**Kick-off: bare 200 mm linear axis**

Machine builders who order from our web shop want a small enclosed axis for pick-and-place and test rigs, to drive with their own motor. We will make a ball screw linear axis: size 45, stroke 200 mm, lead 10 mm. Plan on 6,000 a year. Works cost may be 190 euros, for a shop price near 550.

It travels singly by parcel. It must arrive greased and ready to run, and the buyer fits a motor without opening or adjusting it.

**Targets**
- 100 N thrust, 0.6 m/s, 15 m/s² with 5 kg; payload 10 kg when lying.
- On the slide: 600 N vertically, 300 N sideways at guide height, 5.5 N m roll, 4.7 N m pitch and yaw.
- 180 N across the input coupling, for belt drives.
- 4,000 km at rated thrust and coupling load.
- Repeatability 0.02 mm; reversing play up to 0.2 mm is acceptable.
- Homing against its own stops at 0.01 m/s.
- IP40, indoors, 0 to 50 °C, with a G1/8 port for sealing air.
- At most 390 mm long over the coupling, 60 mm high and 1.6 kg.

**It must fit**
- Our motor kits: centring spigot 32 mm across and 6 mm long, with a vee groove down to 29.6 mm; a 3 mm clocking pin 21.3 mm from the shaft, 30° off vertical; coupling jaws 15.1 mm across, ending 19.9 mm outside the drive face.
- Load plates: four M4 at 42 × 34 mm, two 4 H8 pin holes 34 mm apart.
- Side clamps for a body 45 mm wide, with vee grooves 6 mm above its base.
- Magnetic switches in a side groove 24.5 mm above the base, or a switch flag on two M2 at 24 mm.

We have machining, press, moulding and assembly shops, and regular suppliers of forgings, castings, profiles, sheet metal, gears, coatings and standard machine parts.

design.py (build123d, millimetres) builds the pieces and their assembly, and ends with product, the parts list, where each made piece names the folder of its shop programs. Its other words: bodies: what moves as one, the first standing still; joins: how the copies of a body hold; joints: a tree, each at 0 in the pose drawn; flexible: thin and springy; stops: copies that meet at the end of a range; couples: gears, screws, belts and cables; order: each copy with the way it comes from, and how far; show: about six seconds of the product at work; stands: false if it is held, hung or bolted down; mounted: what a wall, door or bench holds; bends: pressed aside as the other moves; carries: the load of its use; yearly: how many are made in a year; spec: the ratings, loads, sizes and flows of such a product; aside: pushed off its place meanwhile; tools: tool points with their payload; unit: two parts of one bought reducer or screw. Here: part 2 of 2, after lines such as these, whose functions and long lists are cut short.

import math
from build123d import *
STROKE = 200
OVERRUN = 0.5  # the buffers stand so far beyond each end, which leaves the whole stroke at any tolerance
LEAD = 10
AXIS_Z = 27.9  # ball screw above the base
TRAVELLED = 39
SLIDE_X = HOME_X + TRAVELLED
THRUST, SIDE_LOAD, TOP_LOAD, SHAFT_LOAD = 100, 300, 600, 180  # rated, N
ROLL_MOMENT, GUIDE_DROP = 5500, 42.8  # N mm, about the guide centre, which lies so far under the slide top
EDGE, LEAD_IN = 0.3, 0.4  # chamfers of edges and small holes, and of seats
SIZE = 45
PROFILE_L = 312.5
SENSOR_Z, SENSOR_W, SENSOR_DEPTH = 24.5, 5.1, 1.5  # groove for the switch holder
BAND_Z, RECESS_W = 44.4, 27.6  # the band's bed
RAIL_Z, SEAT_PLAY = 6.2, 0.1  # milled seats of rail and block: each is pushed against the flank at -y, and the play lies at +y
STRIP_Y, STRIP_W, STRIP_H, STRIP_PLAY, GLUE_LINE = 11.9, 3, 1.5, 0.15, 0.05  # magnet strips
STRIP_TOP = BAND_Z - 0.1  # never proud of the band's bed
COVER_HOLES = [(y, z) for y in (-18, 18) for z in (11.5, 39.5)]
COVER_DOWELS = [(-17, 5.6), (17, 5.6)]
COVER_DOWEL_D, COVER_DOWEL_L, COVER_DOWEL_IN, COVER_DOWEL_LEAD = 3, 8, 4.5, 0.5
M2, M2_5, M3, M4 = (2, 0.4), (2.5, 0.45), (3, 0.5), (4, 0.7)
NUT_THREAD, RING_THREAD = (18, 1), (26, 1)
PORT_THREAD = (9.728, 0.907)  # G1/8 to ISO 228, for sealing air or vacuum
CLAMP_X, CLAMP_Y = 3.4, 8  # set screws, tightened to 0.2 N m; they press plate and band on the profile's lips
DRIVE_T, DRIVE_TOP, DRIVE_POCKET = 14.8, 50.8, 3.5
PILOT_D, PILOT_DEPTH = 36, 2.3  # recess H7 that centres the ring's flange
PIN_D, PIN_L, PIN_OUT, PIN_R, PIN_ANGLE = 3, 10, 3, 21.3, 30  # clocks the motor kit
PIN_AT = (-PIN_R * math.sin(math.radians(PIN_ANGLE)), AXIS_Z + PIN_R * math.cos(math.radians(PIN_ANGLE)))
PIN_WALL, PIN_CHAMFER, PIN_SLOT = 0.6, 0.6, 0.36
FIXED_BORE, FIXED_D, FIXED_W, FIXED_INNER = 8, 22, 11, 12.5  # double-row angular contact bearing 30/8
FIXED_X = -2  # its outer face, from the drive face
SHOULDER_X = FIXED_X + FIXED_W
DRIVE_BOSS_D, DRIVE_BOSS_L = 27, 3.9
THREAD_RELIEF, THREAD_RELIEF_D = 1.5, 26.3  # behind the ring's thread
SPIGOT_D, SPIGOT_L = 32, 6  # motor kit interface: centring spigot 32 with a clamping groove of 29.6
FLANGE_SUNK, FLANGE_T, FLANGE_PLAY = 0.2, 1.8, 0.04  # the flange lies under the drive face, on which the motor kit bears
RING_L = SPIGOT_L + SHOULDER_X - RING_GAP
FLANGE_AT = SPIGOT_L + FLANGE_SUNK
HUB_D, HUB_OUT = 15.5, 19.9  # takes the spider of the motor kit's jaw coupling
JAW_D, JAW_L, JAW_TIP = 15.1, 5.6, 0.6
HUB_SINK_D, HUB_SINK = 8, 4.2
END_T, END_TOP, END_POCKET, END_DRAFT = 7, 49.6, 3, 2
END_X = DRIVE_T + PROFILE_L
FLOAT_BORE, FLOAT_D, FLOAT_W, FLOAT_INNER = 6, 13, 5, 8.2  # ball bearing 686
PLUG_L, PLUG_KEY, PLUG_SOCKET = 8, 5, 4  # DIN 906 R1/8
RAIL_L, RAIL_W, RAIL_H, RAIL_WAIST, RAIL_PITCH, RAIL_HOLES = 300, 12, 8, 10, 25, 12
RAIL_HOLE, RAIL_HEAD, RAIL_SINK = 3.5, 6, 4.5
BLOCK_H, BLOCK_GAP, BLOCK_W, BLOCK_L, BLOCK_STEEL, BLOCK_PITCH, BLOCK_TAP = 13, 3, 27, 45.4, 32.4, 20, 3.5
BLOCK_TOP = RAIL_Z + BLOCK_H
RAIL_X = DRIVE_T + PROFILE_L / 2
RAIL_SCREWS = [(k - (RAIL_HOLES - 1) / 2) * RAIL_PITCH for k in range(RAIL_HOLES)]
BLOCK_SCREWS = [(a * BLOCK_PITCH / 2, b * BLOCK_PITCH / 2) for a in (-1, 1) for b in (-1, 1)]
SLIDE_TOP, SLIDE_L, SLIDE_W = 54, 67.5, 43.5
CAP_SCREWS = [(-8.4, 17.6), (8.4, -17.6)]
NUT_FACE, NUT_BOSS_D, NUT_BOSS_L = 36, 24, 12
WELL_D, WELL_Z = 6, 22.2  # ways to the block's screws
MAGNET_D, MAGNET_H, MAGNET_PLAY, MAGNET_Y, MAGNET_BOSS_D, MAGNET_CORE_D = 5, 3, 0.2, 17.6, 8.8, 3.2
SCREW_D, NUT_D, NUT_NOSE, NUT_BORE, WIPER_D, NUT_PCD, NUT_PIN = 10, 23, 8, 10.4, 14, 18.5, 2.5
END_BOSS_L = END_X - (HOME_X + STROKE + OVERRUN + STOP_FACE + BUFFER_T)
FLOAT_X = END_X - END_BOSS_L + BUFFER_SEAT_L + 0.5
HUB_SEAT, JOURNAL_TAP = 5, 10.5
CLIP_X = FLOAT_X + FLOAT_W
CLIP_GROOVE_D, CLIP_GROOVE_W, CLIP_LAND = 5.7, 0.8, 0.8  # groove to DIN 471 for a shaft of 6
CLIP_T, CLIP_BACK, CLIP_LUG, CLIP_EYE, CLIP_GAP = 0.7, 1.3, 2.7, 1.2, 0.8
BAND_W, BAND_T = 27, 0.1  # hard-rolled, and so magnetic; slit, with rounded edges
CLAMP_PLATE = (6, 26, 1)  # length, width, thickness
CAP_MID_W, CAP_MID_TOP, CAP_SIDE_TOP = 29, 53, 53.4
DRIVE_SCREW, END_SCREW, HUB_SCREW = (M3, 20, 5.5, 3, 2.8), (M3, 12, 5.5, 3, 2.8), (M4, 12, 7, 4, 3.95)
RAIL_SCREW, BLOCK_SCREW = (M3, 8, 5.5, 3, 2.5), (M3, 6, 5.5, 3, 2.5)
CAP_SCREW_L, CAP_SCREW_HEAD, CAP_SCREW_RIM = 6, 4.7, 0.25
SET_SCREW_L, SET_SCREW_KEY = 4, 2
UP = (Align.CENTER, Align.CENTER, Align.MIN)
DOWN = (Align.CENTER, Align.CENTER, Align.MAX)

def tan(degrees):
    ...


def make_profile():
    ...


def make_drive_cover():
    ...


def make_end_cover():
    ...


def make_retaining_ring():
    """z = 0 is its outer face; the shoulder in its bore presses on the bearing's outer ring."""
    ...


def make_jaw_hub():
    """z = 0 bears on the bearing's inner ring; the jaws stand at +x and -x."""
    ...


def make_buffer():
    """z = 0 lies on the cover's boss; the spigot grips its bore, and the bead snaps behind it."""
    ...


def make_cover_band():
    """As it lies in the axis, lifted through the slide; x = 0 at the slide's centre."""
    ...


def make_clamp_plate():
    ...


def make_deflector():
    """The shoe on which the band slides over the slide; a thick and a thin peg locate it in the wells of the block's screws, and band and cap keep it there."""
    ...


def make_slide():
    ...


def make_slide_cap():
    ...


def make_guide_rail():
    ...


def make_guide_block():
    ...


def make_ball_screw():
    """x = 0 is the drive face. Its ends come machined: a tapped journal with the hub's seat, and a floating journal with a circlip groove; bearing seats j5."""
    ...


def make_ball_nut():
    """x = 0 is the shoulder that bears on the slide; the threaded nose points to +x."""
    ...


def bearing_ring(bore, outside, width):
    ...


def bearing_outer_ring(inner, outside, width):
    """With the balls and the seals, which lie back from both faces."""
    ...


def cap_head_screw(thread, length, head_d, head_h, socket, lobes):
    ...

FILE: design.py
def make_cap_screw():
    r, cone = M2_5[0] / 2, (CAP_SCREW_HEAD - M2_5[0]) / 2
    with BuildPart() as screw:
        with BuildSketch(Plane.XZ):
            Polygon((0, -CAP_SCREW_L), (r - 0.25, -CAP_SCREW_L), (r, 0.25 - CAP_SCREW_L), (r, -CAP_SCREW_RIM - cone),
                    (CAP_SCREW_HEAD / 2, -CAP_SCREW_RIM), (CAP_SCREW_HEAD / 2, 0), (0, 0), align=None)
        revolve(axis=Axis.Z)
        for plane in (Plane.XZ, Plane.YZ):  # cross recess
            with BuildSketch(plane):
                Polygon((-1.45, 0), (-0.4, -1.5), (0.4, -1.5), (1.45, 0), align=None)
            extrude(amount=0.35, both=True, mode=Mode.SUBTRACT)
    return screw.part


def make_set_screw():
    with BuildPart() as screw:
        Cylinder(M4[0] / 2, SET_SCREW_L, align=DOWN)
        chamfer(screw.edges().filter_by(GeomType.CIRCLE), LEAD_IN)
        with BuildSketch():
            RegularPolygon(SET_SCREW_KEY / 2, 6, major_radius=False)
        extrude(amount=-SET_SCREW_L / 2, mode=Mode.SUBTRACT)
    return screw.part


def make_port_plug():
    with BuildPart() as plug:
        Cylinder(PORT_THREAD[0] / 2, PLUG_L, align=DOWN)
        chamfer(plug.edges().filter_by(GeomType.CIRCLE), 0.6 * PORT_THREAD[1])
        with BuildSketch():
            RegularPolygon(PLUG_KEY / 2, 6, major_radius=False)
        extrude(amount=-PLUG_SOCKET, mode=Mode.SUBTRACT)
    return plug.part


def make_spring_pin():
    with BuildPart() as pin:
        Cylinder(PIN_D / 2, PIN_L, align=DOWN)
        chamfer(pin.edges().filter_by(GeomType.CIRCLE), PIN_CHAMFER, PIN_WALL / 2)
        Cylinder(PIN_D / 2 - PIN_WALL, PIN_L, align=DOWN, mode=Mode.SUBTRACT)
        Box(PIN_D, PIN_SLOT, PIN_L, align=(Align.MAX, Align.CENTER, Align.MAX), mode=Mode.SUBTRACT)
    return pin.part


def make_circlip():
    """As it sits in its groove: widest at the back, with two eyes for the pliers."""
    r, eye = CLIP_GROOVE_D / 2, CLIP_GROOVE_D / 2 + CLIP_LUG / 2
    with BuildPart() as clip:
        with BuildSketch():
            with Locations((-CLIP_BACK / 4, 0)):
                Circle(r + 0.75 * CLIP_BACK)
            with PolarLocations(eye, 2, start_angle=-20, angular_range=80):
                Circle(CLIP_LUG / 2 - 0.1)
                Circle(CLIP_EYE / 2, mode=Mode.SUBTRACT)
            Circle(r, mode=Mode.SUBTRACT)
            Rectangle(r + CLIP_LUG, CLIP_GAP, align=(Align.MIN, Align.CENTER), mode=Mode.SUBTRACT)
        extrude(amount=CLIP_T)
    return clip.part


def make_cover_dowel():
    """z = 0 is the rounded end, which is pressed into the cover; the tapered end finds the profile."""
    with BuildPart() as dowel:
        Cylinder(COVER_DOWEL_D / 2, COVER_DOWEL_L - COVER_DOWEL_LEAD, align=UP)
        fillet(dowel.edges().sort_by(Axis.Z)[0], 0.08 * COVER_DOWEL_D)
        with Locations((0, 0, COVER_DOWEL_L - COVER_DOWEL_LEAD)):
            Cone(COVER_DOWEL_D / 2, COVER_DOWEL_D / 2 - COVER_DOWEL_LEAD * tan(15), COVER_DOWEL_LEAD, align=UP)
    return dowel.part


def make_magnet_strip():
    with BuildPart() as strip:
        Box(PROFILE_L - 1, STRIP_W, STRIP_H, align=DOWN)
    return strip.part


def make_magnet():
    with BuildPart() as magnet:
        Cylinder(MAGNET_D / 2, MAGNET_H, align=UP)
        chamfer(magnet.edges().filter_by(GeomType.CIRCLE), 0.15)
    return magnet.part


def outward(x, y=0, z=AXIS_Z):
    """A part's z points out of the drive end, its x up."""
    return Location((x, y, z), (0, -90, 0))


def inward(x, y=0, z=AXIS_Z):
    """A part's z points to the far end."""
    return Location((x, y, z), (0, 90, 0))


if __name__ == "__main__":
    on_slide, turned_round = Location((SLIDE_X, 0, 0)), Location((0, 0, 0), (0, 0, 180))
    clamps = (DRIVE_T + CLAMP_X, END_X - CLAMP_X)
    plate_z = BAND_Z + BAND_T
    strip, buffer, clamp_plate, deflector, magnet = make_magnet_strip(), make_buffer(), make_clamp_plate(), make_deflector(), make_magnet()
    drive_screw, end_screw, hub_screw = (cap_head_screw(*size, lobes=True) for size in (DRIVE_SCREW, END_SCREW, HUB_SCREW))
    rail_screw, block_screw = (cap_head_screw(*size, lobes=False) for size in (RAIL_SCREW, BLOCK_SCREW))
    set_screw, cap_screw, dowel = make_set_screw(), make_cap_screw(), make_cover_dowel()
    assembly = Compound(children=[
        Location((RAIL_X, 0, 0)) * make_profile(),  # Profile-1
        *[Location((RAIL_X, y, STRIP_TOP)) * strip for y in (-STRIP_Y, STRIP_Y)],  # Magnet strip
        Location((RAIL_X, 0, RAIL_Z)) * make_guide_rail(),  # Guide rail-1
        *[Location((RAIL_X + x, 0, RAIL_Z + RAIL_H - RAIL_SINK)) * rail_screw for x in RAIL_SCREWS],  # Rail screw
        Location((DRIVE_T, 0, 0)) * make_drive_cover(),  # Drive cover-1
        *[outward(DRIVE_POCKET, y, z) * drive_screw for y, z in COVER_HOLES],  # Drive cover screw
        inward(FIXED_X) * bearing_outer_ring(FIXED_INNER, FIXED_D, FIXED_W),  # Fixed bearing outer ring-1
        inward(FIXED_X) * bearing_ring(FIXED_BORE, FIXED_INNER, FIXED_W),  # Fixed bearing inner ring-1
        outward(-SPIGOT_L) * make_retaining_ring(),  # Retaining ring-1
        outward(-PIN_OUT, *PIN_AT) * make_spring_pin(),  # Clocking pin-1
        inward(DRIVE_T + DRIVE_BOSS_L) * buffer,  # Buffer-1
        Location((END_X, 0, 0)) * turned_round * make_end_cover(),  # End cover-1
        *[inward(END_X + END_T - END_POCKET, y, z) * end_screw for y, z in COVER_HOLES],  # End cover screw
        inward(FLOAT_X) * bearing_outer_ring(FLOAT_INNER, FLOAT_D, FLOAT_W),  # Floating bearing outer ring-1
        inward(FLOAT_X) * bearing_ring(FLOAT_BORE, FLOAT_INNER, FLOAT_W),  # Floating bearing inner ring-1
        inward(CLIP_X) * make_circlip(),  # Circlip-1
        outward(END_X - END_BOSS_L) * buffer,  # Buffer-2
        inward(END_X + END_T) * make_port_plug(),  # Port plug-1
        *[place(x, y, z) * dowel for place, x in ((inward, DRIVE_T - COVER_DOWEL_IN), (outward, END_X + COVER_DOWEL_IN)) for y, z in COVER_DOWELS],  # Cover dowel
        Location((0, 0, AXIS_Z)) * make_ball_screw(),  # Ball screw-1
        outward(FIXED_X) * make_jaw_hub(),  # Jaw hub-1
        outward(JAW_L + HUB_SINK - HUB_OUT) * hub_screw,  # Hub screw-1
        on_slide * make_slide(),  # Slide-1
        Location((SLIDE_X, 0, RAIL_Z)) * make_guide_block(),  # Guide block-1
        *[Location((SLIDE_X + x, y, WELL_Z)) * block_screw for x, y in BLOCK_SCREWS],  # Block screw
        Location((SLIDE_X - NUT_FACE, 0, AXIS_Z)) * make_ball_nut(),  # Ball nut-1
        *[Location((SLIDE_X, side * (MAGNET_Y - MAGNET_H), SENSOR_Z), (-90 * side, 0, 0)) * magnet for side in (-1, 1)],  # Position magnet
        *[place * deflector for place in (on_slide * turned_round, on_slide)],  # Band deflector
        on_slide * make_slide_cap(),  # Slide cap-1
        *[Location((SLIDE_X + x, y, CAP_SIDE_TOP)) * cap_screw for x, y in CAP_SCREWS],  # Cap screw
        on_slide * make_cover_band(),  # Cover band-1
        *[Location((x, 0, plate_z)) * clamp_plate for x in clamps],  # Clamp plate
        *[Location((x, y, plate_z + CLAMP_PLATE[2] + SET_SCREW_L)) * set_screw for x in clamps for y in (-CLAMP_Y, CLAMP_Y)],  # Set screw
    ])


def copies(name, count):
    return [f"{name}-{k + 1}" for k in range(count)]


def thread_of(thread, male, start, end):
    return {"male": male, "d": thread[0], "pitch": thread[1], "from": start, "to": end}


def six_lobe(size, grams):
    thread, length = size[:2]
    return {"bought": f"six-lobe socket cap screw ISO 14579 M{thread[0]} x {length}, 8.8", "material": "bolt steel 23MnB4", "finish": "zinc steel",
            "grams": grams, "threads": [thread_of(thread, True, [0, 0, 0], [0, 0, -length])]}


GUIDE = "profile rail and carriage miniature 12, long, 300 long, 3.72 kN"
BALL_SCREW = "ball screw and nut 10 x 10, rolled, cylindrical nut with M18 x 1 nose, ends machined, hub seat knurled, 2.5 kN"
FIXED_BEARING = "double-row angular contact ball bearing 30/8-2RS, 8 x 22 x 11, 5.2 kN"
CARRIAGE = ["Slide-1", "Guide block-1", *copies("Block screw", 4), *copies("Position magnet", 2), *copies("Band deflector", 2)]
NEAR_STOP, FAR_STOP = -TRAVELLED - OVERRUN, STROKE + OVERRUN - TRAVELLED
FROM_DRIVE, FROM_END, FROM_ABOVE = [-1, 0, 0], [1, 0, 0], [0, 0, 1]

product = {
    "name": "Ball screw linear axis, size 45, stroke 200",
    "yearly": 6000,
    "pieces": {
        "Profile": {"folder": "profile", "material": "aluminium 6063-T6", "finish": "aluminium"},
        "Drive cover": {"folder": "drive_cover", "material": "aluminium A380", "finish": "#bfc1c3 paint",
                        "threads": [thread_of(RING_THREAD, False, [PILOT_DEPTH - DRIVE_T, 0, AXIS_Z], [SHOULDER_X - THREAD_RELIEF - DRIVE_T, 0, AXIS_Z])]},
        "End cover": {"folder": "end_cover", "material": "aluminium A380", "finish": "#bfc1c3 paint"},
        "Retaining ring": {"folder": "retaining_ring", "material": "aluminium 6061-T6", "finish": "aluminium",
                           "threads": [thread_of(RING_THREAD, True, [0, 0, -FLANGE_AT - FLANGE_T - THREAD_RELIEF], [0, 0, -RING_L])]},
        "Jaw hub": {"folder": "jaw_hub", "material": "aluminium 6061-T6", "finish": "aluminium"},
        "Slide": {"folder": "slide", "material": "aluminium A380", "finish": "aluminium"},
        "Slide cap": {"folder": "slide_cap", "material": "acetal (POM)", "finish": "#e6e6e6 plastic"},
        "Band deflector": {"folder": "band_deflector", "material": "acetal (POM)", "finish": "#e6e6e6 plastic"},
        "Cover band": {"folder": "cover_band", "material": "stainless spring steel 301", "finish": "stainless steel", "flexible": True},
        "Clamp plate": {"folder": "clamp_plate", "material": "stainless spring steel 301", "finish": "stainless steel"},
        "Buffer": {"folder": "buffer", "material": "TPU", "finish": "black rubber"},
        # Guide, ball screw and bearings are greased for life. Their balls and seals count with the block, the nut and the outer rings
        "Guide rail": {"bought": GUIDE, "material": "bearing steel", "finish": "ground steel", "grams": 195},
        "Guide block": {"bought": GUIDE, "material": "bearing steel", "finish": "ground steel", "grams": 54,
                        "threads": [thread_of(M3, False, [x, y, BLOCK_H], [x, y, BLOCK_H - BLOCK_TAP]) for x, y in BLOCK_SCREWS]},
        "Ball screw": {"bought": BALL_SCREW, "material": "bearing steel", "finish": "bright steel", "grams": 175,
                       "threads": [thread_of(M4, False, [FIXED_X - HUB_SEAT, 0, 0], [FIXED_X - HUB_SEAT + JOURNAL_TAP, 0, 0])]},
        "Ball nut": {"bought": BALL_SCREW, "material": "bearing steel", "finish": "grey steel", "grams": 64,
                     "threads": [thread_of(NUT_THREAD, True, [1.5, 0, 0], [NUT_NOSE, 0, 0])]},
        "Fixed bearing outer ring": {"bought": FIXED_BEARING, "material": "bearing steel", "finish": "blackened steel", "grams": 14},
        "Fixed bearing inner ring": {"bought": FIXED_BEARING, "material": "bearing steel", "finish": "ground steel", "grams": 6},
        "Floating bearing outer ring": {"bought": "BEARING 686"},
        "Floating bearing inner ring": {"bought": "BEARING 686"},
        "Magnet strip": {"bought": "flexible magnet strip 3 x 1.5, bonded ferrite, cut to length", "material": "bonded ferrite", "finish": "black plastic", "grams": 5},
        "Position magnet": {"bought": "MAGNET 5x3"},
        "Circlip": {"bought": "circlip DIN471 6 x 0.7, for shafts", "material": "spring steel", "finish": "blackened steel", "grams": 0.08, "flexible": True},
        "Cover dowel": {"bought": "hardened dowel pin 3 m6 x 8, steel, ISO 8734", "material": "hardened steel, 60 HRC", "finish": "ground steel", "grams": 0.44},
        # The spring pin is 3.3 to 3.5 across when free, and is drawn closed in its hole
        "Clocking pin": {"bought": "slotted spring pin ISO 8752 3 x 10, heavy duty, 6.32 kN", "material": "spring steel", "finish": "bright steel", "grams": 0.33},
        "Port plug": {"bought": "taper screw plug DIN906 R1/8, steel, hexagon socket 5", "material": "mild steel S235", "finish": "zinc steel", "grams": 3.6,
                      "threads": [{**thread_of(PORT_THREAD, True, [0, 0, 0], [0, 0, -PLUG_L]), "taper": "1:16"}]},
        "Drive cover screw": six_lobe(DRIVE_SCREW, 1.4),
        "End cover screw": six_lobe(END_SCREW, 1.0),
        "Hub screw": six_lobe(HUB_SCREW, 2.1),
        "Cap screw": {"bought": "countersunk cross recess screw ISO 7046 M2.5 x 6", "material": "bolt steel 23MnB4", "finish": "zinc steel", "grams": 0.3,
                      "threads": [thread_of(M2_5, True, [0, 0, -1.5], [0, 0, -CAP_SCREW_L])]},
        "Rail screw": {"bought": "ISO4762 M3x8"},
        "Block screw": {"bought": "ISO4762 M3x6"},
        "Set screw": {"bought": "ISO4026 M4x4", "finish": "zinc steel"},
    },
    "bodies": {
        "frame": ["Profile-1"],
        "slide": [*CARRIAGE, "Ball nut-1", "Slide cap-1", *copies("Cap screw", 2)],
        "spindle": ["Ball screw-1", "Jaw hub-1", "Hub screw-1", "Fixed bearing inner ring-1", "Floating bearing inner ring-1", "Circlip-1"],
    },
    "joins": [
        *[[strip, "Profile-1", "glue"] for strip in copies("Magnet strip", 2)],
        *[[magnet, "Slide-1", "glue"] for magnet in copies("Position magnet", 2)],
        *[["Cover band-1", strip, "magnet"] for strip in copies("Magnet strip", 2)],
        ["Buffer-1", "Drive cover-1", "snap"],
        ["Buffer-2", "End cover-1", "snap"],
        ["Clocking pin-1", "Drive cover-1", "press"],
        *[[dowel, "Drive cover-1", "press"] for dowel in copies("Cover dowel", 4)[:2]],
        *[[dowel, "End cover-1", "press"] for dowel in copies("Cover dowel", 4)[2:]],
        ["Jaw hub-1", "Ball screw-1", "press"],
        # These three are screwed tight, and locked with medium-strength thread locker; the screws of rail, block, covers and band get it too
        ["Hub screw-1", "Ball screw-1", "glue"],
        ["Ball nut-1", "Slide-1", "glue"],
        ["Retaining ring-1", "Drive cover-1", "glue"],
    ],
    "joints": [
        {"name": "stroke", "type": "slide", "on": "frame", "moves": "slide", "at": [SLIDE_X, 0, BLOCK_TOP], "axis": [1, 0, 0], "range": [NEAR_STOP, FAR_STOP]},
        {"name": "input", "type": "hinge", "on": "frame", "moves": "spindle", "at": [FIXED_X + FIXED_W / 2, 0, AXIS_Z], "axis": [1, 0, 0]},
    ],
    # The axis is sold without a motor, so it has no drive, cable or board. 0.3 N m at the hub gives the rated thrust, 3600 rpm gives 0.6 m/s.
    # The screw is right-handed and doesn't lock itself: an upright axis needs a motor with a brake.
    # The hub drives and the slide follows, one lead a turn; the couple is written from the slide's side
    "couples": [{"follows": "input", "drive": "stroke", "ratio": -360 / LEAD, "between": ["Ball screw-1", "Ball nut-1"], "unit": True}],
    "stops": [
        {"joint": "stroke", "at": NEAR_STOP, "between": ["Ball nut-1", "Buffer-1"]},
        {"joint": "stroke", "at": FAR_STOP, "between": ["Slide-1", "Buffer-2"]},
    ],
    # The band stays clamped to the frame; the passing slide lifts it off the magnets and lays it down again, so its hump travels with the slide.
    "bends": [["Cover band-1", piece] for piece in (*copies("Band deflector", 2), "Slide cap-1", "Slide-1")],
    "tools": [{"on": "Slide-1", "at": [SLIDE_X, 0, SLIDE_TOP], "payload_kg": 10}],  # lying; the thrust allows 6.4 kg at the full 15 m/s2
    "order": [
        {"put": ["Profile-1"]},
        {"put": copies("Magnet strip", 2), "from": FROM_ABOVE, "travel": 10},
        {"group": "guide", "steps": [
            {"put": ["Guide rail-1", "Guide block-1"]},
            {"put": ["Slide-1"], "from": FROM_ABOVE, "travel": 20},
            {"put": copies("Block screw", 4), "from": FROM_ABOVE, "travel": 45},
            {"put": copies("Band deflector", 2), "from": FROM_ABOVE, "travel": 15},
            {"put": ["Position magnet-1"], "from": [0, -1, 0], "travel": 15},
            {"put": ["Position magnet-2"], "from": [0, 1, 0], "travel": 15},
        ]},
        {"put": ["@guide"], "from": FROM_DRIVE, "travel": PROFILE_L + 10},
        {"put": copies("Rail screw", RAIL_HOLES)[6:], "from": FROM_ABOVE, "travel": 55},
        {"put": copies("Rail screw", RAIL_HOLES)[:6], "from": FROM_ABOVE, "travel": 55, "aside": {part: [STROKE / 2, 0, 0] for part in CARRIAGE}},
        # The nut stays on its screw, and a tubular pin wrench turns it home in the slide; it is listed as one straight move
        {"put": ["Ball screw-1", "Ball nut-1"], "from": FROM_DRIVE, "travel": PROFILE_L + 10},
        {"put": ["Floating bearing outer ring-1", "Floating bearing inner ring-1"], "from": FROM_END, "travel": 20},
        {"put": ["Circlip-1"], "from": FROM_END, "travel": 15},
        {"group": "bearing ring", "steps": [
            {"put": ["Retaining ring-1"]},
            {"put": ["Fixed bearing outer ring-1", "Fixed bearing inner ring-1"], "from": FROM_END, "travel": 20},
        ]},
        {"group": "drive end", "steps": [
            {"put": ["Drive cover-1"]},
            {"put": copies("Cover dowel", 4)[:2], "from": FROM_END, "travel": 15},
            {"put": ["@bearing ring"], "from": FROM_DRIVE, "travel": 20},
            {"put": ["Clocking pin-1"], "from": FROM_DRIVE, "travel": 20},
            {"put": ["Buffer-1"], "from": FROM_END, "travel": 15},
        ]},
        # A sleeve on the inner ring pushes the drive end home, and then the hub is pressed on; the screw's far end is backed, so no ball carries the force
        {"put": ["@drive end"], "from": FROM_DRIVE, "travel": 40},
        {"put": copies("Drive cover screw", 4), "from": FROM_DRIVE, "travel": 35},
        {"put": ["Jaw hub-1"], "from": FROM_DRIVE, "travel": 25},
        {"put": ["Hub screw-1"], "from": FROM_DRIVE, "travel": 30},
        {"group": "far end", "steps": [
            {"put": ["End cover-1"]},
            {"put": copies("Cover dowel", 4)[2:], "from": FROM_DRIVE, "travel": 15},
            {"put": ["Buffer-2"], "from": FROM_DRIVE, "travel": 15},
            {"put": ["Port plug-1"], "from": FROM_END, "travel": 15},
        ]},
        {"put": ["@far end"], "from": FROM_END, "travel": 30},
        {"put": copies("End cover screw", 4), "from": FROM_END, "travel": 25},
        # The band lies loose while the cap forms its arch. Then its drive end is clamped, the slide is run to the far end, and that end is clamped last
        {"put": ["Cover band-1"], "from": FROM_ABOVE, "travel": 20},
        {"put": ["Slide cap-1"], "from": FROM_ABOVE, "travel": 20},
        {"put": copies("Cap screw", 2), "from": FROM_ABOVE, "travel": 15},
        {"put": ["Clamp plate-1"], "path": [[10, 0, 0], [0, 0, 15]]},
        {"put": ["Clamp plate-2"], "path": [[-10, 0, 0], [0, 0, 15]]},
        {"put": copies("Set screw", 4)[:2], "from": FROM_ABOVE, "travel": 15},
        {"put": copies("Set screw", 4)[2:], "from": FROM_ABOVE, "travel": 15},
    ],
    "show": [
        {"move": {"stroke": -TRAVELLED}, "seconds": 1},
        {"move": {"stroke": STROKE - TRAVELLED}, "seconds": 2.2},
        {"move": {"stroke": STROKE / 2 - TRAVELLED}, "seconds": 1.5},
        {"move": {"stroke": 0}, "seconds": 1.3},
    ],
    "carries": [{"on": ["Slide-1"], "newtons": TOP_LOAD}],
    "stands": False,
    "mounted": ["Profile-1"],  # by side clamps in its lower grooves, which are sold apart
    "spec": {
        "size": [HUB_OUT + END_X + END_T, SIZE, SLIDE_TOP], "grams": 1444, "ip": 40,
        "mates": [["End cover-1", "G1/8"], ["Slide-1", "M4"]],
        "loads": [
            {"joint": "stroke", "newtons": THRUST},
            {"on": "Slide-1", "newtons": TOP_LOAD, "way": [0, 0, 1], "at": [SLIDE_X, 0, SLIDE_TOP]},
            {"on": "Slide-1", "newtons": SIDE_LOAD, "way": [0, 1, 0], "at": [SLIDE_X, 0, SLIDE_TOP - GUIDE_DROP]},
            {"on": "Slide-1", "newtons": round(ROLL_MOMENT / GUIDE_DROP), "way": [0, 1, 0], "at": [SLIDE_X, 0, SLIDE_TOP]},
            {"on": "Jaw hub-1", "newtons": SHAFT_LOAD, "way": [0, 0, -1], "at": [JAW_L - HUB_OUT, 0, AXIS_Z]},
        ],
    },
}
